We build robot palletising cells for food and household-goods packers.
We need a vacuum gripper bar with suction cups that picks packs and cartons from above and always works facing down.

1. Volume is 500 bars a year. It is a middle-priced product, and running cost counts too.
2. It carries 14 kg with an airtight top, centre of mass 150 mm below the gripping plane, at up to 2.5 m/s² along the bar and 1.4 m/s² across it. It carries 10 kg at 5 m/s² along the bar, and porous cartons of 5 to 8 kg, depending on the board.
3. Tops are uneven by up to 10 mm and slope by up to 10°. Goods arrive at −20 to 80 °C. The hall is at 5 to 40 °C, with carton dust.
4. Many packs are shorter than the bar. The uncovered part must not cost the grip, and nobody will blank anything off by hand.
5. Limits are 70 mm wide, 560 mm long with connectors, 105 mm from adapter to gripping plane, and 2.4 kg.
6. The wrist has filtered air at 4 to 6 bar in an 8 mm tube, and a 6 mm tube with a check valve that gives a release pulse of 2 Nl/s for 0.2 s. It has no vacuum line or power. Air use is at most 250 Nl/min at 6 bar.
7. If the air fails, an airtight load under the whole bar stays held until the robot has stopped.
8. A G1/8 port is needed for a vacuum switch.
9. The bar bolts to our flat adapters, 250 mm long and centred on it, by four M6 screws in one line at 50 or 60 mm pitch. Both sides take sensor brackets on DIN 562 M6 square nuts.
10. Exhaust leaves quietened and away from the goods.
11. Operators change worn cups by hand on the robot. Other service needs only hand keys.
12. The maker is a general automation firm with machining, sheet metal, welding and assembly, and suppliers for castings, profiles, mouldings, finishing and standard pneumatics.

---

## What the load does to the cups

14 kg weighs 137 N. I want three times that at rest, so about 410 N of pull. Sideways acceleration acts 150 mm below the lips and tries to peel them off. Along the bar, a long row resists this well. Across it, 70 mm of width leaves little leverage, so roll is the weak direction.

## One row, and where the vacuum is made

| Choice | Options at the brief's limits | Result |
|---|---|---|
| Cups | One row of nine, 50 mm lips | Chosen |
| | One row of eleven, 40 mm lips | Hold only 1.2 times the load with both accelerations at once; the trade asks for 1.5 |
| | Two rows of 34 mm lips: 28 cups | Better in roll, but even with a narrower gap round the balls 27 open cups need 27 × 0.55 = 15 Nl/s to shut their valves; two ejectors draw about 8 at 4 bar |
| | One row of 60 mm lips | Folds scaled up from 34 to 41 mm, on the same 16 mm base, make the bar about 107 mm high; the limit is 105 |
| Ejectors | In the body | Chosen |
| | On the end | Ejector and silencer add about 200 mm to 480; the limit is 560 |
| Open cups | Ball valve in each | Chosen |
| | A fixed 1 mm hole in each | Passes only 0.16 Nl/s, too little for leaky board |

The body is 60 × 45 × 440 mm with a 20 mm plate at each end. The cups stand at 52 mm pitch, which leaves 2 mm between lips.

I count on 61 N per cup at −60 kPa. The lip's full circle would give 118 N, but a soft lip peels inwards first. Nine cups give 549 N, or 4.0 times the weight.

- **14 kg at 2.5 m/s² along:** the moment is 14 × 2.5 × 0.15 = 5.3 N m. The end cup, 208 mm from the middle, takes 6.7 N from it and 15.3 N of weight. 22 N against 61 N is a factor of 2.8.
- **10 kg at 5 m/s² along:** 9.6 + 10.9 = 20.5 N, a factor of 3.0.
- **14 kg at 1.4 m/s² across:** the moment is 2.94 N m, or 0.327 N m per cup. If only 17.5 mm of the lip's 25 mm radius seals, that is 18.7 N, plus 15.3 N of weight. 34 N against 61 N is a factor of 1.8.
- **14 kg with both at once:** 6.7 + 15.3 + 18.7 = 41 N on an end cup, a factor of 1.5.

The last case sets the cups. Eleven with 40 mm lips, at 39 N each, would reach only 1.2 there, and about 1.05 if only 14 mm of their radius seals. The trade asks for 1.5.

## Cups that settle on a bad top

The cup is a silicone bellows 50 mm high, with one fold between two waists. Silicone stays soft from the freezer to the shrink tunnel. The design stroke is 16 mm and the tilt 12°. The base has 5 mm walls, so that the folds close under vacuum and the base does not.

The base stretches over a 17.4 mm bead on a nipple, without glue or clamp. I estimate 40 N to push it on wet with soapy water. Dry, it sticks on the bead.

## Shutting off the cups that miss

Each nipple holds a 6 mm steel ball in a 9 mm room. Facing down, the ball lies open on a web with three holes. At 0.79 Nl/s the air in the 35.3 mm² gap moves at 22 m/s. Its dynamic pressure of about 300 Pa on the ball's 28 mm² gives 8.5 mN, about the ball's weight. The ball then rises 2.5 mm to a brass seat and shuts.

Eight open cups need 6.3 Nl/s to shut, within the 8 or so available at 4 bar. A covered cup should stay below the shutting flow while it is pumped down. It holds about 32 of the 550 ml that the ejectors empty, so of their 11.7 Nl/s at 6 bar it gives 0.68 when all nine are covered. In an 8.2 mm room the ball would shut at 0.55 Nl/s, and good cups would be lost on leaky board.

Under a short pack the shut cups drop out of that volume. With three cups covered, each holds 32 of 358 ml and gives 1.0 Nl/s at 6 bar, so its ball can shut too. The small hole then empties it on an airtight top, but not on leaky board. At 4 bar it gives 0.7 and the ball stays open.

The wider room leaves the nipple's stud a wall of 0.7 mm. Tightened to 4 N m, it is pulled with some 1.5 kN, or 65 MPa on 23 mm², about a quarter of the alloy's yield strength.

A 1 mm hole in each seat leaks about 0.16 Nl/s (0.79 mm² at some 0.2 Nl/s per mm²). It empties a cup that is covered airtight later, and the ball drops open again. Eight such holes leak 1.3 Nl/s all the time, so a short pack is held at less than full vacuum.

## Two ejectors inside a profile

Two bought three-stage cartridges use 200 Nl/min at 6 bar. A third would make 300 and break the air limit. They have non-return valves for air failure.

One extrusion gives the vacuum chamber, both ejector bores, the slot-8 groove for the adapter and the side slots. Milling from solid would need a separate cover to close the chamber. A ridge makes the cup face 7 mm thick along the middle, which gives each nipple 5 mm of engaged thread.

The bores are extruded at 18 mm and reamed to 20 mm for the first 127 mm. The shoulder left there stops an acetal holder screwed to each cartridge. At 6 bar the 10 mm nozzle seat pushes with 78.5 mm² × 0.6 MPa = 47 N. On the shoulder's 44 mm² that is about 1 MPa.

## Keeping three airs apart

- **Drive air** enters a G1/4 port in the inlet plate and runs through a 4 mm cross gallery to both nozzles.
- **Vacuum** runs from the cups through the chamber to a 4 mm deep passage in the same plate, then round the cartridges.
- **Exhaust** leaves through a silencer in each bore and a slot in the back face near the blind end. The slots lie 49 mm beyond the adapter.

The inlet plate therefore joins chamber and bores, and the blind plate keeps them apart. The 1.5 mm gaskets sit in 1.2 mm recesses, so the plates seat metal on metal and the rubber is squeezed by a fifth.

Two G1/8 ports open into the vacuum passage. One takes the release tube, which the non-return valves make necessary. The other is plugged until a switch is fitted. The bar has no cables.

## Pieces and how they are made

| Piece | Count | Material | Process |
|---|---|---|---|
| Body | 1 | Aluminium 6063-T6 | Extruded, sawn, machined |
| Blind plate, inlet plate | 1 each | Aluminium 6061-T6 | Milled, anodised blue |
| Gaskets | 2 | Nitrile sheet | Steel-rule die |
| Cup | 9 | Silicone | Moulded, blown off its core |
| Nipple | 9 | Aluminium 6061-T6 | Turned from hexagon bar |
| Valve seat | 9 | Brass C360 | Turned |
| Holder | 2 | Acetal | Turned |

220 m of profile a year suits an extrusion die, and 4,500 cups a year suit a mould. The plates differ inside and number 500 each, so they are milled. Cartridges, silencers, balls, screens, O-rings, fittings, plugs, screws, dowels and slot nuts are bought.

## Building it and opening it again

1. Put the ball into each nipple from the thread end, press in the seat, then press the screen into the mouth.
2. Screw the nipples into the body on their O-rings, to 4 N m.
3. Screw holder and silencer to each cartridge, and slide the unit in until it meets the shoulder.
4. Slide in the back nuts, and any side nuts, before the plates close the slots.
5. Fit the inlet plate with the gallery plug already in it. The dowels engage 3 mm before the nozzles, and the nozzle seats' lead-in catches 1.05 mm of offset.
6. Fit the blind plate, the port plug and the fittings, and the wetted cups last.

For service, four M4 screws free the inlet plate. Each nozzle then stands 9 mm out of the body, and the whole unit is pulled out by it. The screens are blown clean in place.

## Check against the brief

| Need | Verdict |
|---|---|
| 500 a year, middle price | Processes suit the volume; not costed, nor is running cost: 12 Nm³ of air per hour of gripping at 6 bar, and worn cups |
| 14 kg and 10 kg cases | Calculated factors 1.5 to 3.0, the least with both accelerations at once; the cups' pull and their hold on the beads are to be tested |
| Porous cartons, 5 to 8 kg | To be tested |
| Uneven by 10 mm, slope 10° | Designed for 16 mm and 12° at each cup; to be tested. Along the whole row 10° makes 73 mm, so there the robot must tilt the bar; the buyer has to say if it can |
| Goods at −20 to 80 °C, dust | Silicone lips and screens; to be tested. Nitrile and acetal stand the hall's 5 to 40 °C |
| Short packs | Valves shut by calculation, but at 6 bar those of covered cups can shut too, and leaky board is then lost; payload at reduced vacuum to be tested |
| Size | Met: 60 mm wide of 70, 507 mm long with fittings of 560, 100 mm high of 105 |
| 2.4 kg | Estimated 2.0 to 2.2 kg; to be weighed |
| Air use | Met: 200 Nl/min of 250 at 6 bar |
| Supply and release tubes | Met: push-in fittings for 8 and 6 mm. The pulse brings 0.4 Nl, and 550 ml at −60 kPa lacks 0.33; release to be tested |
| Hold on air failure | Non-return valves; holding time to be tested |
| Switch port | Met: G1/8 |
| Adapter and side nuts | Met: sliding nuts, 22 mm long, suit both pitches; side slots 11 × 3.5 mm inside take the 10 × 3.2 mm square nuts |
| Exhaust | Leaves at the back, away from the goods; noise to be tested |
| Service | Hand keys suffice; force to change a cup to be tested |

The model has no vacuum switch yet. The stop on a fading grip is missing until the buyer settles the switch's output and the cable's way to the wrist.

These weak spots stay open:

- One row resists roll poorly. With both accelerations at once the factor is just the 1.5 that the trade asks for, with nothing to spare. It counts on a pull of 61 N, scaled by area from the 39 N of a 40 mm lip, which must be measured before release; if it is lower, the lip must be reshaped to seal further out. Fast moves across the bar need two bars side by side.
- If the air fails, a porous or partly covered load drops. The cell's interlocked fence must keep people clear of a thrown load, whose reach has to be worked out, and a vacuum switch, on a cable run to the wrist because there is no power there, must stop the robot as the grip fades.
- On porous board the air should come on after contact, because the small hole cannot empty a leaking cup. Short porous packs should be picked at 4 bar, and those that cover fewer than three cups may still lose them. That needs a regulator, which the model lacks, or a 4 bar setting from the buyer; for the shortest packs the ball's weight and room must be worked out anew.
- Neighbouring lips can touch if they tilt towards each other. If that breaks the seal, the pitch must grow; 53 mm of length is left for it.
- The cartridge's sizes must be checked against the supplier's drawing before the bores are released.

design.py (build123d, millimetres) builds the pieces and their assembly, and ends with product, the parts list, where each made piece names the folder of its shop programs. Its other words: bodies: what moves as one, the first standing still; joins: how the copies of a body hold; joints: a tree, each at 0 in the pose drawn; holds_by: the pair that keeps a setting, or hand, or load; stops: copies that meet at the end of a range; order: each copy with the way it comes from, and how far; show: about six seconds of the product at work; stands: false if it is held, hung or bolted down; mounted: what a wall, door or bench holds; flexes: a piece that bends as the hinge; part_of: the larger machine; carries: the load of its use; yearly: how many are made in a year; spec: the ratings, loads, sizes and flows of such a product; drives: what moves each axis; tools: tool points with their payload; tolerances: datums, sizes and fits that matter, by piece.

FILE: design.py
"""Vacuum gripper bar, 60 x 480, with nine bellows cups and two three-stage ejector cartridges in its body."""

import math

from build123d import *


# The bar
WIDTH, HEIGHT, LENGTH = 60, 45, 480
PLATE_T = 20
BODY_L = LENGTH - 2 * PLATE_T
CORNER_R = 0.6
CUPS, CUP_PITCH = 9, 52
LEAD_IN, MOUTH_CHAMFER = 0.5, 0.3

# Standard threads: major diameter, pitch, tap drill, clearance hole
G14_D, G14_PITCH, G14_CORE = 13.16, 1.337, 11.8  # ISO 228 G1/4
G18_D, G18_PITCH, G18_CORE = 9.728, 0.907, 8.8  # ISO 228 G1/8
M8_D, M8_PITCH, M8_CORE = 8, 1, 7  # M8 x 1
M4_D, M4_CORE, M4_CLEAR = 4, 3.3, 4.5
POINT_ANGLE = 118  # twist drills

# Section of the body: x across, y from the back face up to the cup face
WALL = 1.8
FACE_WALL = 2.5
RIDGE_T, RIDGE_W, RIDGE_ROOT = 7, 17, 18  # the ridge under the cup face that takes the nipples
BORE_D, BORE_X, BORE_Y = 18, 13, 20  # ejector bores as extruded
REAMED_D, DRILLED_D, REAM_SHORT = 20, 19.8, 0.5  # H7 from the inlet end; the drill runs on past the reamer, and its point leaves the shoulder for the holder
CHAMBER_WALL = 1.5  # between a reamed bore and the chamber
CHAMBER_W, CHAMBER_FLOOR = 40, 28.5  # vacuum chamber
WING_W, WING_TOP = 46, 32.5  # its widest part, under the upper screws
VOID_R = 0.8
SIDE_SLOT_Y, SIDE_SLOT_W = 26, 8
SIDE_LIP, SIDE_ROOM_W, SIDE_DEEP = 1.6, 11, 5.1  # takes square nuts DIN 562 M6, 10 x 3.2
FLUTES, FLUTE_Y, FLUTE_PITCH, FLUTE_R = 3, 39, 2, 0.6
BACK_SLOT_W, BACK_LIP, BACK_ROOM_W, BACK_DEEP, BACK_BEVEL = 8.2, 4.5, 14.2, 12.2, 3.5  # slot 8 of the 40 mm profile series
SLOT_R = 0.4
SCREW_X, SCREW_LOW, SCREW_HIGH = 25, 10, 38
SCREW_BOSS_R = 4  # solid as extruded
SCREW_L, SCREW_TAPPED, SCREW_DRILLED = 25, 12, 15  # ISO 4762 M4
DOWEL_X, DOWEL_Y, DOWEL_D, DOWEL_L = 26.5, 15.5, 3, 14  # ISO 2338
DOWEL_OUT = 8  # the dowels guide the inlet plate 3 mm before the nozzles meet their seats
DOWEL_SLIP_D, DOWEL_DEEP = 3.2, DOWEL_OUT + 1  # in the body
DOWEL_PILOT_D, DOWEL_IN, DOWEL_DRILLED = 2.8, DOWEL_L - DOWEL_OUT, DOWEL_L - DOWEL_OUT + 1  # in the plates
VENT_X, VENT_W, VENT_L, VENT_END, VENT_DEEP = 14.5, 8, 32, 30, 13.5  # exhaust slots in the back face
SEAL_SEAT_D, SEAL_SEAT_DEEP = 16.8, 1.2  # for the O-ring 13 x 1.5 under each nipple

# End plates: z from the face on the body outward
PLATE_CHAMFER = 0.5
NOTCH_W, NOTCH_DEEP = 9, 4.2
GASKET_T, RECESS_DEEP, RECESS_PLAY = 1.5, 1.2, 0.1  # self-adhesive sheet
GASKET_LAND, GASKET_RIM, GASKET_WEB, GASKET_R = 2, 1, 3, 2.5
OPENING_D = 18  # in gaskets and plates, in line with the bores
WINDOW_W, WINDOW_H, WINDOW_Y = 36, 8, 36.5  # the same, in line with the chamber
HOLLOW_DEEP = 17  # pockets that lighten the blind plate
PASSAGE_DEEP, PASSAGE_LOW = 4, 16  # vacuum passage from the chamber to the bores
SEAT_D, SEAT_DEEP = 10, 14  # seats of the drive nozzles
GALLERY_D, GALLERY_Z = 4, 11  # feeds both seats from the inlet
BOSS_D, BOSS_H = 20, 6  # gives the air inlet its depth
INLET_TAPPED, INLET_DEEP = 15, 17.2  # ISO 1179-1 G1/4: 12 of full thread above the gallery, and the lead of the tap
PORT_X, PORT_Y, PORT_TAPPED = 13, 35, 10.5  # ISO 1179-1 G1/8 for blow-off and vacuum switch
PLUG_L, PLUG_SOCKET, PLUG_TAPPED, PLUG_DRILLED = 8, 4, 9.5, 11  # DIN 906
PORT_PLUG_KEY, GALLERY_PLUG_KEY = 5, 4

# Cup: z from its base
CUP_H, LIP_D, FOLD_D, BASE_D, THROAT_D = 50, 50, 50.5, 45, 22.5  # FOLD_D: before its ridge is rounded
BASE_H, LOWER_WAIST_Z, FOLD_Z, UPPER_WAIST_Z = 16, 22.3, 33, 42.4
WAIST_D = 25  # before it is rounded
LIP_T, LIP_DEEP, THROAT_H = 0.75, 5, 4.4  # the throats' height leaves the folds room for 16 mm of stroke
BASE_R, FOLD_R, WAIST_R, EDGE_R = 2.2, 1.6, 1.25, 0.25
FOLD_INSIDE_D, BASE_WALL, BASE_FLOOR = 43.2, 5, 4  # the base is stiff enough to stand the vacuum
CUP_HOLE_D, CUP_MOUTH_D, CUP_MOUTH_L = 14.5, 17, 2
HUB_D, HUB_H, HUB_ROOT_Z = 18, 8, 10  # backs the floor as it goes over the bead
LIP_TILT = 12  # degrees

# Nipple with its ball valve: z from the cup face
HEX_AF, HEX_H = 19, 5
SEAL_FACE_D, SEAL_FACE_H = 18.8, 1  # a round face that closes the O-ring's seat
STUD_L, RELIEF_D, RELIEF_L = 8, 11.2, 2  # G1/4 stud, short as on pneumatic fittings
NECK_D, NECK_L = 15, 5  # longer than the cup's floor is thick, so that the floor gets past the bead
BEAD_D, BEAD_H, BEAD_TOP_D, BEAD_LAND, BEAD_EDGE_R = 17.4, 4.5, 14, 0.6, 0.4
HEX_CORNER_D = HEX_AF / math.cos(math.radians(30))
NIPPLE_TOP = HEX_H + NECK_L + BEAD_H
SCREEN_D, SCREEN_H, SCREEN_RIM, MESH_T, MESH_HOLE, MESH_PITCH = 12, 1.5, 1, 0.3, 0.9, 1.2
SCREEN_PRESS = 0.1  # its rolled rim gives
CAGE_T, CAGE_HOLES, CAGE_HOLE_D, CAGE_HOLE_R = 1, 3, 3.2, 2.4  # the web under the screen that stops the ball and keeps it in
BALL_D, BALL_ROOM_D, BALL_LIFT = 6, 9, 2.5  # the gap round the ball sets the flow that lifts it
VALVE_D, VALVE_H, VALVE_HOLE_D, VALVE_MOUTH_D, VALVE_ENTRY_D, VALVE_CHAMFER = 9.6, 4, 3.8, 4.6, 9.8, 0.15
BYPASS_D, BYPASS_R = 1, 3.1  # calibrated hole
PRESS = 0.03  # interference of the valve seat: twice the H7 of its bore
VALVE_BAND = 0.015  # IT7: the seat may be this much larger than drawn, never smaller
CAGE_Z = NIPPLE_TOP - SCREEN_H - CAGE_T  # the drill's point, in whose cone the open ball lies
BALL_Z = CAGE_Z - BALL_D / 2 / math.sin(math.radians(POINT_ANGLE / 2)) - BALL_LIFT
VALVE_TOP = BALL_Z - BALL_D / math.sqrt(2) + VALVE_MOUTH_D / 2  # the ball lies in a cone of 90 degrees

# Bought ejector cartridge: z along the flow, from the collar behind its nozzle spigot
EJECTOR_D, EJECTOR_L, SLIM_D, SLIM_L = 15, 112, 13, 25
NOZZLE_SPIGOT_D, NOZZLE_SPIGOT_L, NOZZLE_FEED_D, NOZZLE_FEED_Z, JET_D, JET_L = 9.9, 5.5, 4, 3, 1.25, 3
NOZZLE_GROOVE_D, NOZZLE_GROOVE_Z = 7.6, -3  # O-ring 7.5 x 1.5
STAGES, SUCTION_Z, SUCTION_PITCH, SUCTION_W, SUCTION_L = 3, 14, 34, 6, 11  # two suction windows at each stage
OUTLET_GROOVE_D, OUTLET_GROOVE_Z = 12.7, EJECTOR_L - 6  # O-ring 12.5 x 1.5
EXHAUST_D, EXHAUST_STUD_L = 9, 9  # bore and G1/4 stud of cartridge and silencer
THIN_CORD, THIN_GROOVE_W, THICK_CORD, THICK_GROOVE_W = 1.5, 2.1, 2, 2.7
NIPPLE_RING_D, NOZZLE_RING_D, OUTLET_RING_D, HOLDER_RING_D = 13, 7.5, 12.5, 16.5

# Holder, screwed on to the cartridge, and silencer, screwed into the holder
HOLDER_D, HOLDER_L, SOCKET_D, SOCKET_L, SOCKET_LEAD_L = 19.9, 38, 15.1, 18, 1.4
HOLDER_GROOVE_D, HOLDER_GROOVE_Z = 16.8, 25  # O-ring 16.5 x 2
NOSE_D, NOSE_L, NOSE_END_D = 19.5, 3, 17.6  # its cone seats on the bore's shoulder and takes the nozzle's thrust, 47 N at 6 bar
END_PLAY = 0.4  # between the cartridge's collar and the inlet plate
SILENCER_D, SILENCER_L = 16, 70

# Push-in fittings: G1/4 for the 8 mm supply tube, G1/8 for the 6 mm blow-off tube
AIR_FITTING = dict(tube=8, thread=G14_D, pitch=G14_PITCH, stud=7, af=16, hex_h=5.5, d=13.8, h=18.5, insert=18.5, bore=6)
BLOW_FITTING = dict(tube=6, thread=G18_D, pitch=G18_PITCH, stud=6, af=13, hex_h=5, d=11.8, h=16.5, insert=17, bore=4.5)
FITTING_COLLAR_H = 2.5

# Slot nut M6 for slot 8, with a sprung ball
NUT_THREAD, NUT_L, NUT_W, NUT_B, NUT_EDGE, NUT_NECK, NUT_RIB, NUT_END, NUT_BALL, NUT_BALL_OUT = 6, 22, 13.5, 6.4, 4, 7.8, 1.2, 8, 3.5, 1.3
NUTS, NUT_PITCH = 4, 60

# Places that follow from the sizes; z along the body counts from its inlet end
CUP_Z = [BODY_L / 2 + (k - (CUPS - 1) / 2) * CUP_PITCH for k in range(CUPS)]
SCREWS = [(side * SCREW_X, y) for y in (SCREW_LOW, SCREW_HIGH) for side in (-1, 1)]
DOWELS = [(side * DOWEL_X, DOWEL_Y) for side in (-1, 1)]
BORES = [(side * BORE_X, BORE_Y) for side in (-1, 1)]
PORTS = [(side * PORT_X, PORT_Y) for side in (-1, 1)]
EJECTOR_Z = END_PLAY - PASSAGE_DEEP
HOLDER_Z = EJECTOR_L - SOCKET_L  # along the cartridge

UP, DOWN = (Align.CENTER, Align.CENTER, Align.MIN), (Align.CENTER, Align.CENTER, Align.MAX)


def taper(d_large, d_small, angle):
    """Length of a cone of that included angle between two diameters."""
    return (d_large - d_small) / 2 / math.tan(math.radians(angle / 2))


SHOULDER_Z = EJECTOR_Z + HOLDER_Z + HOLDER_L - taper(DRILLED_D, NOSE_END_D, POINT_ANGLE)


def outline(points):
    """A closed sketch through (x, y), or (x, y, radius) where the corner is rounded."""
    with BuildSketch() as sketch:
        with BuildLine():
            Polyline(*[p[:2] for p in points], close=True)
        make_face()
        for x, y, radius in (p for p in points if len(p) == 3):
            fillet(sketch.vertices().sort_by_distance((x, y, 0))[0], radius)
    return sketch.sketch


def turned(points):
    """The solid of revolution about z of a half section, given as (diameter, z) or (diameter, z, radius)."""
    section = outline([(p[0] / 2, *p[1:]) for p in points])
    with BuildPart() as solid:
        with BuildSketch(Plane.XZ):
            add(section)
        revolve(axis=Axis.Z)
    return solid.part


def groove(d, root_d, z, width):
    """The four corners of a groove about z, in a half section that runs toward +z."""
    return [(d, z - width / 2), (root_d, z - width / 2), (root_d, z + width / 2), (d, z + width / 2)]


def blind_hole(d, deep, drill_d, drilled):
    """A tapped or reamed hole from z = 0 down, with a chamfered mouth, and the drilled hole and its point beyond."""
    beyond = [(drill_d, -drilled)] if drilled > deep else []
    return turned([(0, 0), (d + 2 * MOUTH_CHAMFER, 0), (d, -MOUTH_CHAMFER), (d, -deep), (drill_d, -deep), *beyond, (0, -drilled - taper(drill_d, 0, POINT_ANGLE))])


def body_section():
    back, room, side, floor = BACK_SLOT_W / 2, BACK_ROOM_W / 2, WIDTH / 2, WIDTH / 2 - SIDE_DEEP
    lip, opening, inside = side - SIDE_LIP, SIDE_SLOT_W / 2, SIDE_ROOM_W / 2
    half = [(back, 0, SLOT_R), (side, 0, CORNER_R),
            (side, SIDE_SLOT_Y - opening, SLOT_R), (lip, SIDE_SLOT_Y - opening, SLOT_R), (lip, SIDE_SLOT_Y - inside, SLOT_R), (floor, SIDE_SLOT_Y - inside, SLOT_R),
            (floor, SIDE_SLOT_Y + inside, SLOT_R), (lip, SIDE_SLOT_Y + inside, SLOT_R), (lip, SIDE_SLOT_Y + opening, SLOT_R), (side, SIDE_SLOT_Y + opening, SLOT_R),
            (side, HEIGHT, CORNER_R)]
    slot = [(room - BACK_BEVEL, BACK_DEEP, SLOT_R), (room, BACK_DEEP - BACK_BEVEL, SLOT_R), (room, BACK_LIP, SLOT_R), (back, BACK_LIP, SLOT_R)]
    skin = outline(slot + half + [(-x, y, r) for x, y, r in reversed(slot + half)])
    roof = HEIGHT - FACE_WALL
    ridge = outline([(-RIDGE_ROOT / 2, roof), (-RIDGE_W / 2, HEIGHT - RIDGE_T), (RIDGE_W / 2, HEIGHT - RIDGE_T), (RIDGE_ROOT / 2, roof)])
    low = (Align.CENTER, Align.MIN)
    with BuildSketch() as chamber:
        with Locations((0, CHAMBER_FLOOR)):
            Rectangle(CHAMBER_W, roof - CHAMBER_FLOOR, align=low)
            Rectangle(WING_W, WING_TOP - CHAMBER_FLOOR, align=low)
        with Locations((0, BACK_DEEP + WALL)):
            Rectangle(2 * BORE_X, CHAMBER_FLOOR - BACK_DEEP, align=low)
        with Locations(*BORES):
            Circle(REAMED_D / 2 + CHAMBER_WALL, mode=Mode.SUBTRACT)
        add(ridge, mode=Mode.SUBTRACT)
        fillet(chamber.vertices(), VOID_R)
    with BuildSketch() as void:
        with Locations((room + WALL, WALL)):
            Rectangle(side - room - 2 * WALL, SCREW_LOW - WALL, align=Align.MIN)
        with Locations(BORES[1]):
            Circle(REAMED_D / 2 + WALL, mode=Mode.SUBTRACT)
        with Locations((SCREW_X + SCREW_BOSS_R, SCREW_LOW)):
            SlotCenterToCenter(2 * SCREW_BOSS_R, 2 * SCREW_BOSS_R, mode=Mode.SUBTRACT)
        fillet([v for v in void.vertices() if abs(v.X - SCREW_X) > 0.1], VOID_R)
    with BuildSketch() as section:
        add(skin)
        with Locations((0, FLUTE_Y)), GridLocations(WIDTH, FLUTE_PITCH, 2, FLUTES):
            Circle(FLUTE_R, mode=Mode.SUBTRACT)
        add([chamber.sketch, void.sketch, void.sketch.mirror(Plane.YZ)], mode=Mode.SUBTRACT)
        with Locations(*BORES):
            Circle(BORE_D / 2, mode=Mode.SUBTRACT)
    return section.sketch


def make_body():
    section = body_section()
    dowel_hole = turned([(0, 0), (DOWEL_SLIP_D + 2 * MOUTH_CHAMFER, 0), (DOWEL_SLIP_D, -MOUTH_CHAMFER), (DOWEL_SLIP_D, -DOWEL_DEEP),
                         (0, -DOWEL_DEEP - taper(DOWEL_SLIP_D, 0, POINT_ANGLE))])
    screw_hole = blind_hole(M4_D, SCREW_TAPPED, M4_CORE, SCREW_DRILLED)
    ejector_bore = turned([(0, 0), (REAMED_D + 2 * LEAD_IN, 0), (REAMED_D, LEAD_IN), (REAMED_D, SHOULDER_Z - REAM_SHORT), (DRILLED_D, SHOULDER_Z - REAM_SHORT),
                           (DRILLED_D, SHOULDER_Z), (0, SHOULDER_Z + taper(DRILLED_D, 0, POINT_ANGLE))])
    cup_face, back_face = Plane((0, HEIGHT, 0), x_dir=(-1, 0, 0), z_dir=(0, 1, 0)), Plane.XZ
    ends = [Plane((0, 0, 0), x_dir=(-1, 0, 0), z_dir=(0, 0, -1)), Plane.XY.offset(BODY_L)]
    with BuildPart() as body:
        extrude(section, amount=BODY_L)
        with Locations(cup_face), Locations(*[(0, z) for z in CUP_Z]):
            CounterBoreHole(G14_D / 2, SEAL_SEAT_D / 2, SEAL_SEAT_DEEP, depth=RIDGE_T + 1)
        with Locations(*ends):
            with Locations(*SCREWS):
                add(screw_hole, mode=Mode.SUBTRACT)
            with Locations(*DOWELS):
                add(dowel_hole, mode=Mode.SUBTRACT)
        with Locations(*BORES):
            add(ejector_bore, mode=Mode.SUBTRACT)
        with BuildSketch(back_face):
            with Locations((0, BODY_L - VENT_END)), GridLocations(2 * VENT_X, 0, 2, 1):
                SlotOverall(VENT_L, VENT_W, rotation=90)
        extrude(amount=-VENT_DEEP, mode=Mode.SUBTRACT)
        chamfer([edge for face in body.faces().filter_by(back_face).group_by(Axis.Y)[0] for rim in face.inner_wires() for edge in rim.edges()], MOUTH_CHAMFER)
    return body.part


def gasket_outline(play=0):
    """Round both bores and the chamber, inside the screws."""
    reach = OPENING_D / 2 + GASKET_WEB + play
    with BuildSketch() as sketch:
        with Locations((0, BORE_Y)):
            SlotCenterToCenter(2 * BORE_X, 2 * reach)
            Rectangle(2 * (BORE_X + reach), WING_TOP + GASKET_LAND + play - BORE_Y, align=(Align.CENTER, Align.MIN))
            Rectangle(CHAMBER_W + 2 * (GASKET_LAND + play), HEIGHT - GASKET_RIM + play - BORE_Y, align=(Align.CENTER, Align.MIN))
        top, shoulder = sketch.vertices().group_by(Axis.Y)[-1], sketch.vertices().group_by(Axis.Y)[-2]
        fillet(top + shoulder.sort_by(Axis.X)[::3], GASKET_R + play)
    return sketch.sketch


def separate_openings():
    """One for each bore and one for the chamber."""
    with BuildSketch() as sketch:
        with Locations(*BORES):
            Circle(OPENING_D / 2)
        with Locations((0, WINDOW_Y)):
            SlotOverall(WINDOW_W, WINDOW_H)
    return sketch.sketch


def common_opening():
    """Joins the chamber to both bores."""
    with BuildSketch() as sketch:
        with Locations(*BORES):
            Circle(OPENING_D / 2)
        with Locations((0, PASSAGE_LOW)):
            Rectangle(2 * BORE_X, BORE_Y - PASSAGE_LOW, align=(Align.CENTER, Align.MIN))
        with Locations((0, BORE_Y)):
            Rectangle(WINDOW_W, WINDOW_Y + WINDOW_H / 2 - BORE_Y, align=(Align.CENTER, Align.MIN))
        fillet(sketch.vertices().group_by(Axis.Y)[-1], WINDOW_H / 2 + 0.5)
    return sketch.sketch


def end_plate(pockets, deep):
    """What both plates share: outline, screw notches, gasket recess and dowel holes, with the pockets given."""
    recess = gasket_outline(RECESS_PLAY)
    dowel_hole = blind_hole(DOWEL_D, DOWEL_IN, DOWEL_PILOT_D, DOWEL_DRILLED)
    outer, inner = Plane.XY.offset(PLATE_T), Plane((0, 0, 0), x_dir=(-1, 0, 0), z_dir=(0, 0, -1))
    with BuildPart() as plate:
        with BuildSketch():
            RectangleRounded(WIDTH, HEIGHT, CORNER_R, align=(Align.CENTER, Align.MIN))
        extrude(amount=PLATE_T)
        chamfer(plate.faces().sort_by(Axis.Z)[-1].edges(), PLATE_CHAMFER)
        with BuildSketch(outer):
            with Locations(*[(math.copysign(WIDTH / 2, x), y) for x, y in SCREWS]):
                SlotCenterToCenter(WIDTH - 2 * SCREW_X, NOTCH_W)
        extrude(amount=-NOTCH_DEEP, mode=Mode.SUBTRACT)
        with Locations(outer), Locations(*SCREWS):
            Hole(M4_CLEAR / 2)
        extrude(recess, amount=RECESS_DEEP, dir=(0, 0, 1), mode=Mode.SUBTRACT)
        extrude(pockets, amount=deep, dir=(0, 0, 1), mode=Mode.SUBTRACT)
        with Locations(inner), Locations(*DOWELS):
            add(dowel_hole, mode=Mode.SUBTRACT)
    return plate.part


def make_blind_plate():
    return end_plate(separate_openings(), HOLLOW_DEEP)


def make_inlet_plate():
    blank = end_plate(common_opening(), PASSAGE_DEEP)
    seat = turned([(0, PASSAGE_DEEP), (SEAT_D + 2 * LEAD_IN, PASSAGE_DEEP), (SEAT_D, PASSAGE_DEEP + taper(2 * LEAD_IN, 0, 60)), (SEAT_D, SEAT_DEEP), (0, SEAT_DEEP)])
    plug_hole = blind_hole(M8_D, PLUG_TAPPED, M8_CORE, PLUG_DRILLED)
    with BuildPart() as plate:
        add(blank)
        with Locations((0, BORE_Y, PLATE_T)):
            Cylinder(BOSS_D / 2, BOSS_H, align=UP)
        chamfer(plate.faces().sort_by(Axis.Z)[-1].edges(), PLATE_CHAMFER)
        with Locations(*BORES):
            add(seat, mode=Mode.SUBTRACT)
        with Locations((0, BORE_Y, PLATE_T + BOSS_H)):
            Hole(G14_CORE / 2, INLET_DEEP)
            CounterSinkHole(G14_D / 2, G14_D / 2 + MOUTH_CHAMFER, INLET_TAPPED, 90)
        with Locations(Plane.XY.offset(PLATE_T)), Locations(*PORTS):
            Hole(G18_CORE / 2)
            CounterSinkHole(G18_D / 2, G18_D / 2 + MOUTH_CHAMFER, PORT_TAPPED, 90)
        with Locations(Plane((WIDTH / 2, BORE_Y, GALLERY_Z), z_dir=(1, 0, 0))):
            add(plug_hole, mode=Mode.SUBTRACT)
            Cylinder(GALLERY_D / 2, WIDTH / 2 + BORE_X, align=DOWN, mode=Mode.SUBTRACT)
    return plate.part


def gasket(openings):
    rim = gasket_outline()
    with BuildPart() as sheet:
        with BuildSketch():
            add(rim)
            add(openings, mode=Mode.SUBTRACT)
        extrude(amount=GASKET_T)
    return sheet.part


def make_blind_gasket():
    return gasket(separate_openings())


def make_inlet_gasket():
    return gasket(common_opening())


# Half sections of the cup, from the hole in its base to its lip
CUP_OUTSIDE = [(CUP_MOUTH_D, 0), (BASE_D, 0, BASE_R), (BASE_D, BASE_H, BASE_R), (WAIST_D, LOWER_WAIST_Z, WAIST_R),
               (FOLD_D, FOLD_Z, FOLD_R), (WAIST_D, UPPER_WAIST_Z, WAIST_R), (LIP_D, CUP_H - LIP_T)]
CUP_INSIDE = [(CUP_HOLE_D, CUP_MOUTH_L), (CUP_HOLE_D, BASE_FLOOR), (HUB_D, BASE_FLOOR, WAIST_R / 2), (HUB_D, HUB_H, WAIST_R),
              (BASE_D - 2 * BASE_WALL, HUB_ROOT_Z, BASE_R), (BASE_D - 2 * BASE_WALL, BASE_H - 0.5, BASE_R),
              (THROAT_D, LOWER_WAIST_Z - THROAT_H / 2, WAIST_R), (THROAT_D, LOWER_WAIST_Z + THROAT_H / 2, WAIST_R), (FOLD_INSIDE_D, FOLD_Z, WAIST_R / 2),
              (THROAT_D, CUP_H - LIP_DEEP - THROAT_H, WAIST_R), (THROAT_D, CUP_H - LIP_DEEP, WAIST_R), (LIP_D - 2 * LIP_T, CUP_H), (LIP_D, CUP_H, EDGE_R)]


def make_cup():
    return turned(CUP_OUTSIDE + CUP_INSIDE[::-1])


def make_nipple():
    over, bead_z, screen_z, valve_foot = HEX_CORNER_D + 1, HEX_H + NECK_L, NIPPLE_TOP - SCREEN_H, VALVE_TOP - VALVE_H
    outside = [(RELIEF_D, -STUD_L), (G14_D, taper(G14_D, RELIEF_D, 90) - STUD_L), (G14_D, -RELIEF_L), (RELIEF_D, -RELIEF_L), (RELIEF_D, 0),
               (SEAL_FACE_D, 0), (SEAL_FACE_D, SEAL_FACE_H), (over, SEAL_FACE_H), (over, HEX_H - taper(over, HEX_AF, 120)), (HEX_AF, HEX_H), (NECK_D, HEX_H), (NECK_D, bead_z),
               (BEAD_D, bead_z, BEAD_EDGE_R), (BEAD_D, bead_z + BEAD_LAND), (BEAD_TOP_D, NIPPLE_TOP)]
    inside = [(SCREEN_D + 2 * MOUTH_CHAMFER, NIPPLE_TOP), (SCREEN_D, NIPPLE_TOP - MOUTH_CHAMFER), (SCREEN_D, screen_z), (0, screen_z),
              (0, CAGE_Z), (BALL_ROOM_D, CAGE_Z - taper(BALL_ROOM_D, 0, POINT_ANGLE)), (BALL_ROOM_D, VALVE_TOP), (VALVE_D, VALVE_TOP), (VALVE_D, valve_foot),
              (VALVE_ENTRY_D, valve_foot - LEAD_IN), (VALVE_ENTRY_D, MOUTH_CHAMFER - STUD_L), (VALVE_ENTRY_D + 2 * MOUTH_CHAMFER, -STUD_L)]
    profile = turned(outside + inside)
    with BuildPart() as nipple:
        with BuildSketch(Plane.XY.offset(-STUD_L)):
            RegularPolygon(HEX_AF / 2, 6, major_radius=False)
        extrude(amount=STUD_L + NIPPLE_TOP)
        add(profile, mode=Mode.INTERSECT)
        with PolarLocations(CAGE_HOLE_R, CAGE_HOLES):
            Hole(CAGE_HOLE_D / 2)
    return nipple.part


def make_valve_seat():
    d, edge = VALVE_D + PRESS, VALVE_CHAMFER
    disc = turned([(VALVE_HOLE_D, -VALVE_H), (d, -VALVE_H), (d, -edge), (d - 2 * edge, 0), (VALVE_MOUTH_D, 0), (VALVE_HOLE_D, -taper(VALVE_MOUTH_D, VALVE_HOLE_D, 90))])
    with BuildPart() as seat:
        add(disc)
        with Locations((BYPASS_R, 0)):
            Hole(BYPASS_D / 2)
    return seat.part


def make_holder():
    outside = [(HOLDER_D - 2 * MOUTH_CHAMFER, 0), (HOLDER_D, MOUTH_CHAMFER), *groove(HOLDER_D, HOLDER_GROOVE_D, HOLDER_GROOVE_Z, THICK_GROOVE_W),
               (HOLDER_D, HOLDER_L - NOSE_L), (NOSE_D, HOLDER_L - NOSE_L + LEAD_IN), (NOSE_D, HOLDER_L - taper(NOSE_D, NOSE_END_D, POINT_ANGLE)), (NOSE_END_D, HOLDER_L)]
    inside = [(G14_D, HOLDER_L), (G14_D, SOCKET_L), (SOCKET_D, SOCKET_L), (SOCKET_D, SOCKET_LEAD_L), (SOCKET_D + 2 * LEAD_IN, 0)]
    return turned(outside + inside)


# Bought parts


def make_ejector():
    end, edge, jet_end = EJECTOR_L + EXHAUST_STUD_L, 0.6 * G14_PITCH, NOZZLE_FEED_Z + JET_L
    outside = [(NOZZLE_SPIGOT_D - 2 * LEAD_IN, -NOZZLE_SPIGOT_L), (NOZZLE_SPIGOT_D, LEAD_IN - NOZZLE_SPIGOT_L), *groove(NOZZLE_SPIGOT_D, NOZZLE_GROOVE_D, NOZZLE_GROOVE_Z, THIN_GROOVE_W),
               (NOZZLE_SPIGOT_D, 0), (SLIM_D, 0), (SLIM_D, SLIM_L), (EJECTOR_D, SLIM_L + taper(EJECTOR_D, SLIM_D, 90)), *groove(EJECTOR_D, OUTLET_GROOVE_D, OUTLET_GROOVE_Z, THIN_GROOVE_W),
               (EJECTOR_D, EJECTOR_L), (RELIEF_D, EJECTOR_L), (RELIEF_D, EJECTOR_L + RELIEF_L), (G14_D, EJECTOR_L + RELIEF_L), (G14_D, end - edge), (G14_D - 2 * edge, end)]
    inside = [(EXHAUST_D, end), (EXHAUST_D, jet_end), (JET_D, jet_end), (JET_D, NOZZLE_FEED_Z), (NOZZLE_FEED_D, 0), (NOZZLE_FEED_D, -NOZZLE_SPIGOT_L)]
    tube = turned(outside + inside)
    with BuildPart() as ejector:
        add(tube)
        with BuildSketch(Plane.XZ), Locations(*[(0, SUCTION_Z + k * SUCTION_PITCH) for k in range(STAGES)]):
            RectangleRounded(SUCTION_W, SUCTION_L, 1)
        extrude(amount=EJECTOR_D, both=True, mode=Mode.SUBTRACT)
    return ejector.part


def make_silencer():
    edge = 0.6 * G14_PITCH
    return turned([(EXHAUST_D, -EXHAUST_STUD_L), (G14_D - 2 * edge, -EXHAUST_STUD_L), (G14_D, edge - EXHAUST_STUD_L), (G14_D, -RELIEF_L), (RELIEF_D, -RELIEF_L), (RELIEF_D, 0),
                   (SILENCER_D, 0), (SILENCER_D, SILENCER_L - 1), (SILENCER_D - 2, SILENCER_L), (EXHAUST_D, SILENCER_L)])


def make_screen():
    mesh_r = SCREEN_D / 2 - SCREEN_RIM
    holes = [p for p in GridLocations(MESH_PITCH, MESH_PITCH, 8, 8).local_locations if p.position.length < mesh_r - MESH_HOLE * 0.75]
    with BuildPart() as screen:
        Cylinder((SCREEN_D + SCREEN_PRESS) / 2, SCREEN_H, align=UP)
        Cylinder(mesh_r, SCREEN_H - MESH_T, align=UP, mode=Mode.SUBTRACT)
        with Locations(*holes):
            Box(MESH_HOLE, MESH_HOLE, SCREEN_H, align=UP, mode=Mode.SUBTRACT)
    return screen.part


def make_ball():
    with BuildPart() as ball:
        Sphere(BALL_D / 2)
    return ball.part


def o_ring(bore, cord):
    with BuildPart() as ring:
        Torus((bore + cord) / 2, cord / 2)
    return ring.part


def make_nipple_ring():
    return o_ring(NIPPLE_RING_D, THIN_CORD)


def make_nozzle_ring():
    return o_ring(NOZZLE_RING_D, THIN_CORD)


def make_outlet_ring():
    return o_ring(OUTLET_RING_D, THIN_CORD)


def make_holder_ring():
    return o_ring(HOLDER_RING_D, THICK_CORD)


def make_cap_screw():
    head_d, head_h, key, socket = 7, 4, 3, 2.2  # ISO 4762 M4
    with BuildPart() as screw:
        Cylinder(head_d / 2, head_h, align=UP)
        Cylinder(M4_D / 2, SCREW_L, align=DOWN)
        chamfer(screw.edges().group_by(Axis.Z)[0] + screw.edges().group_by(Axis.Z)[-1], 0.4)
        with BuildSketch(Plane.XY.offset(head_h)):
            RegularPolygon(key / 2, 6, major_radius=False)
        extrude(amount=-socket, mode=Mode.SUBTRACT)
    return screw.part


def make_dowel():
    with BuildPart() as dowel:
        Cylinder(DOWEL_D / 2, DOWEL_L, align=UP)
        chamfer(dowel.edges().filter_by(GeomType.CIRCLE), 0.3)
    return dowel.part


def taper_plug(d, pitch, key):
    with BuildPart() as plug:
        Cone(d / 2 - PLUG_L / 32, d / 2, PLUG_L, align=DOWN)  # the thread tapers 1:16 from its gauge plane, at the port's mouth
        chamfer(plug.edges().filter_by(GeomType.CIRCLE), 0.6 * pitch)
        with BuildSketch():
            RegularPolygon(key / 2, 6, major_radius=False)
        extrude(amount=-PLUG_SOCKET, mode=Mode.SUBTRACT)
    return plug.part


def make_port_plug():
    return taper_plug(G18_D, G18_PITCH, PORT_PLUG_KEY)


def make_gallery_plug():
    return taper_plug(M8_D, M8_PITCH, GALLERY_PLUG_KEY)


def fitting_body(tube, thread, pitch, stud, af, hex_h, d, h, insert, bore):
    with BuildPart() as body:
        Cylinder(d / 2, h, align=UP)
        chamfer(body.faces().sort_by(Axis.Z)[-1].edges(), 0.6)
        with BuildSketch():
            RegularPolygon(af / 2, 6, major_radius=False)
        extrude(amount=hex_h)
        Cylinder(thread / 2, stud, align=DOWN)
        chamfer(body.faces().sort_by(Axis.Z)[0].edges(), pitch * 0.6)
        Cylinder(bore / 2, 2 * (h + stud), mode=Mode.SUBTRACT)
        with Locations((0, 0, h)):
            Cylinder(tube / 2 + 0.1, insert - FITTING_COLLAR_H, align=DOWN, mode=Mode.SUBTRACT)  # the tube stops here
            Cylinder(tube / 2 + 1, 6, align=DOWN, mode=Mode.SUBTRACT)  # room for the collar's sleeve
    return body.part


def fitting_collar(tube, h):
    sleeve_l, gap = 4.5, 1.1
    with BuildPart() as collar:
        with Locations((0, 0, h - sleeve_l)):
            Cylinder(tube / 2 + 0.95, sleeve_l + FITTING_COLLAR_H, align=UP)
        with Locations((0, 0, h + gap)):
            Cylinder(tube / 2 + 2, FITTING_COLLAR_H - gap, align=UP)
        chamfer(collar.faces().sort_by(Axis.Z)[-1].edges(), 0.3)
        with Locations((0, 0, h)):
            Cylinder(tube / 2 + 0.1, h, mode=Mode.SUBTRACT)
    return collar.part


def make_air_fitting():
    return fitting_body(**AIR_FITTING)


def make_release_collar():
    return fitting_collar(AIR_FITTING["tube"], AIR_FITTING["h"])


def make_blow_off_fitting():
    return fitting_body(**BLOW_FITTING)


def make_blow_off_collar():
    return fitting_collar(BLOW_FITTING["tube"], BLOW_FITTING["h"])


def make_slot_nut():
    low = NUT_W / 2 - (NUT_B - NUT_EDGE)  # half the width of the underside, between 45 degree bevels
    half = [(low, -NUT_B), (NUT_W / 2, -NUT_EDGE), (NUT_W / 2, 0), (NUT_NECK / 2, 0), (NUT_NECK / 2, NUT_RIB)]
    section = outline(half + [(-x, y) for x, y in reversed(half)])
    with BuildPart() as nut:
        with BuildSketch(Plane.YZ.offset(-NUT_END)):
            add(section)
        extrude(amount=NUT_L)
        with Locations((NUT_L - NUT_END - NUT_BALL / 2 - 0.6, 0, NUT_BALL / 2 - NUT_B - NUT_BALL_OUT)):
            Sphere(NUT_BALL / 2)  # the sprung ball, which presses on the slot's floor
        Cylinder(NUT_THREAD / 2, 4 * NUT_B, mode=Mode.SUBTRACT)
    return nut.part

CUP_Y = [PLATE_T + z for z in CUP_Z]
NUT_Y = [LENGTH / 2 + (k - (NUTS - 1) / 2) * NUT_PITCH for k in range(NUTS)]
BODY_AT = Location(Plane((0, LENGTH - PLATE_T, 0), x_dir=(1, 0, 0), z_dir=(0, -1, 0)))
BLIND_AT = Location(Plane((0, PLATE_T, 0), x_dir=(1, 0, 0), z_dir=(0, -1, 0)))
INLET_AT = Location(Plane((0, LENGTH - PLATE_T, 0), x_dir=(-1, 0, 0), z_dir=(0, 1, 0)))
STATIONS = [Pos(0, y, HEIGHT) for y in CUP_Y]
CARTRIDGES = [BODY_AT * Pos(x, y, EJECTOR_Z) for x, y in BORES]
AIR_AT = INLET_AT * Pos(0, BORE_Y, PLATE_T + BOSS_H)
SWITCH_AT, BLOW_AT = [INLET_AT * Pos(x, y, PLATE_T) for x, y in PORTS]

if __name__ == "__main__":
    cup, nipple, nipple_ring, valve_seat, ball, screen = make_cup(), make_nipple(), make_nipple_ring(), make_valve_seat(), make_ball(), make_screen()
    ejector, holder, silencer = make_ejector(), make_holder(), make_silencer()
    nozzle_ring, outlet_ring, holder_ring = make_nozzle_ring(), make_outlet_ring(), make_holder_ring()
    cap_screw, dowel, slot_nut = make_cap_screw(), make_dowel(), make_slot_nut()
    assembly = Compound(children=[
        BODY_AT * make_body(),  # Body-1
        BLIND_AT * make_blind_plate(),  # Blind plate-1
        INLET_AT * make_inlet_plate(),  # Inlet plate-1
        BLIND_AT * Pos(0, 0, RECESS_DEEP - GASKET_T) * make_blind_gasket(),  # Blind gasket-1
        INLET_AT * Pos(0, 0, RECESS_DEEP - GASKET_T) * make_inlet_gasket(),  # Inlet gasket-1
        *[end * Pos(x, y, PLATE_T - NOTCH_DEEP) * cap_screw for end in (BLIND_AT, INLET_AT) for x, y in SCREWS],  # Cap screw
        *[end * Pos(x, y, -DOWEL_OUT) * dowel for end in (BLIND_AT, INLET_AT) for x, y in DOWELS],  # Dowel
        *[place * Pos(0, 0, HEX_H) * cup for place in STATIONS],  # Cup
        *[place * nipple for place in STATIONS],  # Nipple
        *[place * Pos(0, 0, -SEAL_SEAT_DEEP / 2) * nipple_ring for place in STATIONS],  # Nipple ring
        *[place * Pos(0, 0, VALVE_TOP) * valve_seat for place in STATIONS],  # Valve seat
        *[place * Pos(0, 0, BALL_Z) * ball for place in STATIONS],  # Ball
        *[place * Pos(0, 0, NIPPLE_TOP - SCREEN_H) * screen for place in STATIONS],  # Screen
        *[place * ejector for place in CARTRIDGES],  # Ejector
        *[place * Pos(0, 0, NOZZLE_GROOVE_Z) * nozzle_ring for place in CARTRIDGES],  # Nozzle ring
        *[place * Pos(0, 0, OUTLET_GROOVE_Z) * outlet_ring for place in CARTRIDGES],  # Outlet ring
        *[place * Pos(0, 0, HOLDER_Z) * holder for place in CARTRIDGES],  # Holder
        *[place * Pos(0, 0, HOLDER_Z + HOLDER_GROOVE_Z) * holder_ring for place in CARTRIDGES],  # Holder ring
        *[place * Pos(0, 0, HOLDER_Z + HOLDER_L) * silencer for place in CARTRIDGES],  # Silencer
        AIR_AT * make_air_fitting(),  # Air fitting-1
        AIR_AT * make_release_collar(),  # Release collar-1
        BLOW_AT * make_blow_off_fitting(),  # Blow-off fitting-1
        BLOW_AT * make_blow_off_collar(),  # Blow-off collar-1
        SWITCH_AT * make_port_plug(),  # Port plug-1
        INLET_AT * Pos(WIDTH / 2, BORE_Y, GALLERY_Z) * Rot(0, 90, 0) * make_gallery_plug(),  # Gallery plug-1
        *[Pos(0, y, BACK_LIP) * Rot(180, 0, 90) * slot_nut for y in NUT_Y],  # Slot nut
    ])


# Supply: the bar has no electrics. Filtered air at 4 to 6 bar comes from the robot's normally open 24 V valve through an 8 mm tube.
#   Drive air: fitting, gallery, two cartridges. At 6 bar each takes 100 Nl/min and draws 350; from 4 bar they reach -60 kPa.
#   Suction: cup, screen, ball valve, chamber, passage in the inlet plate, the room round each cartridge, its three stages.
#   Exhaust: holder, silencer, bore, slot in the back face.
#   An uncovered cup's ball shuts at 0.79 Nl/s; the calibrated hole then leaks 0.16 Nl/s. Eight open cups need 6.3 Nl/s, of some 8 at 4 bar.
#   With all nine covered, a cup gives 0.68 Nl/s while it is pumped down, so that its ball stays open, on leaky board too.
#   With three covered it gives 1.0 at 6 bar, and its ball can shut; at 4 bar it gives 0.7.
#   If the air fails, the cartridges' non-return valves keep the vacuum on an airtight load that covers all cups; a porous load still drops.
#   Release: the robot's normally closed blow-off valve sends 2 Nl/s through a check valve and the 6 mm tube, for 0.2 s.
#   The plugged G1/8 port takes a vacuum switch.
# Service: with the inlet plate off, each cartridge is pulled out by its nozzle, and brings its holder and silencer along.


def copies(name, numbers=range(1, CUPS + 1)):
    return [f"{name}-{n}" for n in numbers]


def cartridge_steps(n):
    """One ejector with its holder and silencer, screwed together hand-tight; the O-rings are greased."""
    downstream = [0, -1, 0]
    return [{"put": [f"Ejector-{n}"]},
            {"put": [f"Nozzle ring-{n}"], "from": [0, 1, 0], "travel": 10},
            {"put": [f"Outlet ring-{n}"], "from": downstream, "travel": 20},
            {"put": [f"Holder-{n}"], "from": downstream, "travel": 35},
            {"put": [f"Holder ring-{n}"], "from": downstream, "travel": 20},
            {"put": [f"Silencer-{n}"], "from": downstream, "travel": 15}]


def nipple_steps(n):
    return [{"put": [f"Nipple-{n}"]},
            {"put": [f"Ball-{n}"], "from": [0, 0, -1], "travel": 22},
            {"put": [f"Valve seat-{n}"], "from": [0, 0, -1], "travel": 18},
            {"put": [f"Screen-{n}"], "from": [0, 0, 1], "travel": 6}]


def lips(tilt):
    return {f"bellows {n}": tilt(n) for n in STATION_NUMBERS}


def valves(lift, numbers=range(1, CUPS + 1)):
    return {f"valve {n}": lift for n in numbers}


STATION_NUMBERS = range(1, CUPS + 1)
REACH = HEIGHT + HEX_H + CUP_H
CUP_PULL = 61
FITTING = "push-in pneumatic fitting G1/4 with captive sealing ring, 8 mm tube, straight, 10 bar"
SMALL_FITTING = "push-in pneumatic fitting G1/8 with captive sealing ring, 6 mm tube, straight, 10 bar"
AIR_MOUTH, BLOW_MOUTH = list((AIR_AT * Pos(0, 0, AIR_FITTING["h"])).position), list((BLOW_AT * Pos(0, 0, BLOW_FITTING["h"])).position)
BLUE = "#1f47a0 anodised aluminium"

product = {
    "name": "Vacuum gripper bar 60 x 480 with nine bellows cups",
    "yearly": 500,
    "pieces": {
        "Body": {"folder": "body", "material": "aluminium 6063-T6", "finish": "aluminium",
                 "threads": [{"male": False, "d": G14_D, "pitch": G14_PITCH, "from": [0, HEIGHT - SEAL_SEAT_DEEP, z], "to": [0, HEIGHT - RIDGE_T, z]} for z in CUP_Z]},
        "Blind plate": {"folder": "blind_plate", "material": "aluminium 6061-T6", "finish": BLUE},
        "Inlet plate": {"folder": "inlet_plate", "material": "aluminium 6061-T6", "finish": BLUE,
                        "threads": [{"male": False, "d": G14_D, "pitch": G14_PITCH, "from": [0, BORE_Y, PLATE_T + BOSS_H], "to": [0, BORE_Y, PLATE_T + BOSS_H - INLET_TAPPED]},
                                    *[{"male": False, "d": G18_D, "pitch": G18_PITCH, "from": [x, y, PLATE_T], "to": [x, y, PLATE_T - PORT_TAPPED]} for x, y in PORTS],
                                    {"male": False, "d": M8_D, "pitch": M8_PITCH, "from": [WIDTH / 2, BORE_Y, GALLERY_Z], "to": [WIDTH / 2 - PLUG_TAPPED, BORE_Y, GALLERY_Z]}]},
        "Blind gasket": {"folder": "blind_gasket", "material": "rubber NBR", "finish": "black rubber"},
        "Inlet gasket": {"folder": "inlet_gasket", "material": "rubber NBR", "finish": "black rubber"},
        "Cup": {"folder": "cup", "material": "silicone", "finish": "#9c2618 rubber"},
        "Nipple": {"folder": "nipple", "material": "aluminium 6061-T6", "finish": "aluminium",
                   "threads": [{"male": True, "d": G14_D, "pitch": G14_PITCH, "from": [0, 0, -RELIEF_L], "to": [0, 0, -STUD_L]}]},
        "Valve seat": {"folder": "valve_seat", "material": "brass C360", "finish": "brass"},
        "Holder": {"folder": "holder", "material": "acetal (POM)", "finish": "black plastic",
                   "threads": [{"male": False, "d": G14_D, "pitch": G14_PITCH, "from": [0, 0, SOCKET_L], "to": [0, 0, HOLDER_L]}]},
        "Ejector": {"bought": "three-stage vacuum ejector cartridge 15 mm with non-return valve, G1/4 exhaust, 4 to 6 bar, uses 100 Nl/min, draws 350 Nl/min, -60 kPa",
                    "material": "PA6-GF30", "finish": "grey plastic", "grams": 20,
                    "threads": [{"male": True, "d": G14_D, "pitch": G14_PITCH, "from": [0, 0, EJECTOR_L + RELIEF_L], "to": [0, 0, EJECTOR_L + EXHAUST_STUD_L]}]},
        "Silencer": {"bought": "free-flow silencer G1/4, 16 x 70, rigid porous polyethylene", "material": "HDPE", "finish": "white plastic", "grams": 8,
                     "threads": [{"male": True, "d": G14_D, "pitch": G14_PITCH, "from": [0, 0, -RELIEF_L], "to": [0, 0, -EXHAUST_STUD_L]}]},
        "Screen": {"bought": "filter disc 12 mm, stainless mesh in a rim", "material": "stainless steel 304", "finish": "stainless steel", "grams": 0.4},
        "Ball": {"bought": "BALL 6", "material": "stainless steel 420", "finish": "stainless steel"},
        "Nipple ring": {"bought": "ORING 13x1.5", "material": "rubber NBR"},
        "Nozzle ring": {"bought": "ORING 7.5x1.5", "material": "rubber NBR"},
        "Outlet ring": {"bought": "ORING 12.5x1.5", "material": "rubber NBR"},
        "Holder ring": {"bought": "ORING 16.5x2", "material": "rubber NBR"},
        "Cap screw": {"bought": "ISO4762 M4x25", "finish": "stainless steel"},
        "Dowel": {"bought": "ISO2338 3x14"},
        "Air fitting": {"bought": FITTING, "material": "brass", "finish": "nickel", "grams": 22.3,
                        "threads": [{"male": True, "d": G14_D, "pitch": G14_PITCH, "from": [0, 0, 0], "to": [0, 0, -AIR_FITTING["stud"]]}]},
        "Release collar": {"bought": FITTING, "material": "pom", "finish": "blue plastic", "grams": 0.42},
        "Blow-off fitting": {"bought": SMALL_FITTING, "material": "brass", "finish": "nickel", "grams": 14.1,
                             "threads": [{"male": True, "d": G18_D, "pitch": G18_PITCH, "from": [0, 0, 0], "to": [0, 0, -BLOW_FITTING["stud"]]}]},
        "Blow-off collar": {"bought": SMALL_FITTING, "material": "pom", "finish": "blue plastic", "grams": 0.26},
        "Port plug": {"bought": "taper screw plug DIN906 R1/8, brass, hexagon socket 5", "material": "brass", "finish": "brass", "grams": 3.9,
                      "threads": [{"male": True, "d": G18_D, "pitch": G18_PITCH, "taper": "1:16", "from": [0, 0, 0], "to": [0, 0, -PLUG_L]}]},
        "Gallery plug": {"bought": "taper screw plug DIN906 M8x1, brass, hexagon socket 4", "material": "brass", "finish": "brass", "grams": 2.7,
                         "threads": [{"male": True, "d": M8_D, "pitch": M8_PITCH, "taper": "1:16", "from": [0, 0, 0], "to": [0, 0, -PLUG_L]}]},
        "Slot nut": {"bought": "T-slot nut for profile, slot 8, M6, drop-in with ball, steel", "material": "mild steel", "finish": "zinc steel", "grams": 13.8,
                     "threads": [{"male": False, "d": NUT_THREAD, "pitch": 1, "from": [0, 0, NUT_RIB], "to": [0, 0, -NUT_B]}]},
    },
    # Only its press fit keeps the valve seat in against the vacuum and the ball's blows
    "tolerances": {"Nipple": {"features": [{"at": [0, VALVE_D / 2, VALVE_TOP - VALVE_H / 2], "size": "H7", "ra": 0.8}]},
                   "Valve seat": {"features": [{"at": [0, (VALVE_D + PRESS) / 2, -VALVE_H / 2], "size": [0, VALVE_BAND], "ra": 0.8}]}},
    "bodies": {"bar": ["Body-1"],
               "collar": ["Release collar-1"],
               "small collar": ["Blow-off collar-1"],
               **{f"lip {n}": [f"Cup-{n}"] for n in STATION_NUMBERS},
               **{f"ball {n}": [f"Ball-{n}"] for n in STATION_NUMBERS},
               **{f"nut {n}": [f"Slot nut-{n}"] for n in range(1, NUTS + 1)}},
    "joins": [*[[f"{part}-{n}", f"Nipple-{n}", "press"] for part in ("Valve seat", "Screen") for n in STATION_NUMBERS],
              *[[f"Cup-{n}", f"Nipple-{n}", "press"] for n in STATION_NUMBERS],  # stretched over the bead, which holds it
              *[[f"{end} gasket-1", f"{end} plate-1", "glue"] for end in ("Blind", "Inlet")],  # by its adhesive back, so that it stays in the recess
              *[[f"Dowel-{n}", "Blind plate-1" if n < 3 else "Inlet plate-1", "press"] for n in range(1, 5)]],  # m6 in H7, tapped in and shut in between blind holes
    # Each bellows shortens 16 mm along its axis as its folds close, and tilts 12 degrees every way, while its base stays on the nipple.
    "joints": [*[{"name": f"bellows {n}", "type": "hinge", "on": "bar", "moves": f"lip {n}", "at": [0, y, HEIGHT + HEX_H + LOWER_WAIST_Z], "axis": [0, 1, 0],
                  "range": [-LIP_TILT, LIP_TILT], "flexes": f"Cup-{n}"} for n, y in enumerate(CUP_Y, 1)],
               {"name": "tube release", "type": "slide", "on": "bar", "moves": "collar", "at": AIR_MOUTH, "axis": [0, -1, 0], "range": [0, 1]},
               {"name": "blow-off tube release", "type": "slide", "on": "bar", "moves": "small collar", "at": BLOW_MOUTH, "axis": [0, -1, 0], "range": [0, 1]},
               *[{"name": f"valve {n}", "type": "slide", "on": "bar", "moves": f"ball {n}", "at": [0, y, HEIGHT + BALL_Z], "axis": [0, 0, 1],
                  "range": [0, BALL_LIFT], "holds_by": "load"} for n, y in enumerate(CUP_Y, 1)],
               # A nut slides the whole slot if its neighbours move too; its ball holds it until the adapter's screw clamps it
               *[{"name": f"mount {n}", "type": "slide", "on": "bar", "moves": f"nut {n}", "at": [0, y, BACK_LIP], "axis": [0, 1, 0],
                  "range": [PLATE_T + NUT_L - NUT_END - y if n == 1 else NUT_L - NUT_PITCH, LENGTH - PLATE_T - NUT_END - y if n == NUTS else NUT_PITCH - NUT_L],
                  "holds_by": [f"Slot nut-{n}", "Body-1"]} for n, y in enumerate(NUT_Y, 1)]],
    "stops": [{"joint": f"valve {n}", "at": at, "between": [f"Ball-{n}", f"{part}-{n}"]} for n in STATION_NUMBERS for at, part in ((0, "Valve seat"), (BALL_LIFT, "Nipple"))],
    "order": [{"put": ["Body-1"]},
              {"put": copies("Nipple ring"), "from": [0, 0, 1], "travel": 10},
              *[{"group": f"nipple {n}", "steps": nipple_steps(n)} for n in STATION_NUMBERS],
              *[{"put": [f"@nipple {n}"], "from": [0, 0, 1], "travel": 20} for n in STATION_NUMBERS],  # 4 N m, with threadlocker
              *[{"group": f"ejector {n}", "steps": cartridge_steps(n)} for n in (1, 2)],
              *[{"put": [f"@ejector {n}"], "from": [0, 1, 0], "travel": BODY_L / 2} for n in (1, 2)],  # until the holder meets the shoulder
              {"put": copies("Slot nut", range(1, NUTS + 1)), "from": [0, -1, 0], "travel": BODY_L - 80},
              {"group": "inlet end", "steps": [{"put": ["Inlet plate-1"]},
                                               {"put": ["Gallery plug-1"], "from": [-1, 0, 0], "travel": 15},
                                               {"put": ["Dowel-3", "Dowel-4", "Inlet gasket-1"], "from": [0, -1, 0], "travel": 12}]},
              {"put": ["@inlet end"], "from": [0, 1, 0], "travel": 25},
              {"put": copies("Cap screw", range(5, 9)), "from": [0, 1, 0], "travel": 35},  # 2.5 N m, with threadlocker
              {"group": "blind end", "steps": [{"put": ["Blind plate-1"]},
                                               {"put": ["Dowel-1", "Dowel-2", "Blind gasket-1"], "from": [0, 1, 0], "travel": 12}]},
              {"put": ["@blind end"], "from": [0, -1, 0], "travel": 25},
              {"put": copies("Cap screw", range(1, 5)), "from": [0, -1, 0], "travel": 35},
              {"put": ["Port plug-1"], "from": [0, 1, 0], "travel": 15},  # both plugs with thread sealant
              {"put": ["Blow-off fitting-1", "Blow-off collar-1"], "from": [0, 1, 0], "travel": 15},
              {"put": ["Air fitting-1", "Release collar-1"], "from": [0, 1, 0], "travel": 15},
              {"put": copies("Cup"), "from": [0, 0, 1], "travel": 20}],  # fitted wet, with soapy water: some 40 N by hand; dry, the floor sticks on the bead
    "stands": False,  # it hangs from the robot's adapter by its slot nuts
    "mounted": copies("Slot nut", range(1, NUTS + 1)),
    "part_of": "palletising robot",
    "drives": [],  # every axis is passive: air works the bar, and the robot carries it
    # A quarter of the pull-off, for an airtight load on all cups with its centre 150 under the lips: to 2.5 m/s2 along the bar, 1.4 across it.
    # At 5 m/s2 along the bar it carries 10 kg, and porous cartons 5 to 8 kg; fast moves across the row take two bars side by side
    "tools": [{"on": f"Cup-{CUPS // 2 + 1}", "at": [0, LENGTH / 2, REACH], "payload_kg": 14}],
    "carries": [{"on": copies("Nipple"), "newtons": CUPS * CUP_PULL, "way": [0, 0, 1]}],
    "show": [{"move": {**lips(lambda n: LIP_TILT * (2 * n - CUPS - 1) / (CUPS - 1)), **valves(BALL_LIFT)}, "seconds": 1.2},  # the lips settle on an uneven load
             {"move": valves(0, (1, CUPS)), "seconds": 0.6},  # air on: the balls of two uncovered cups shut
             {"move": lips(lambda n: 0), "seconds": 1},  # full vacuum draws the load square
             {"move": lips(lambda n: -LIP_TILT), "seconds": 0.8},  # the load sways as it is carried
             {"move": lips(lambda n: LIP_TILT), "seconds": 1.2},
             {"move": {**lips(lambda n: 0), **valves(BALL_LIFT)}, "seconds": 0.8},  # blow-off: the load is let go
             {"move": valves(0), "seconds": 0.4}],
    "spec": {"size": [WIDTH, LENGTH + BOSS_H + AIR_FITTING["h"] + FITTING_COLLAR_H, REACH],
             "grams": 2100,
             "mates": [["Inlet plate-1", "G1/4"], ["Inlet plate-1", "G1/8"], ["Slot nut-1", "M6"]],
             "loads": [{"in": "Inlet plate-1", "bar": 6}, *[{"on": ejector, "newtons": 47, "way": [0, -1, 0]} for ejector in copies("Ejector", (1, 2))]],
             "flows": [{"of": "air", "bar": 6, "in": AIR_MOUTH, "out": [VENT_X, PLATE_T + VENT_END, 1], "bore": 1.2},
                       {"of": "air", "bar": -0.6, "in": [0, CUP_Y[0], REACH - LIP_DEEP], "out": [-VENT_X, PLATE_T + VENT_END, 1], "open": {"valve 1": BALL_LIFT}, "bore": 0.8},
                       {"of": "air", "bar": 0.5, "in": BLOW_MOUTH, "out": [0, CUP_Y[-1], REACH - LIP_DEEP], "open": {f"valve {CUPS}": BALL_LIFT}, "bore": 0.8}]},
}
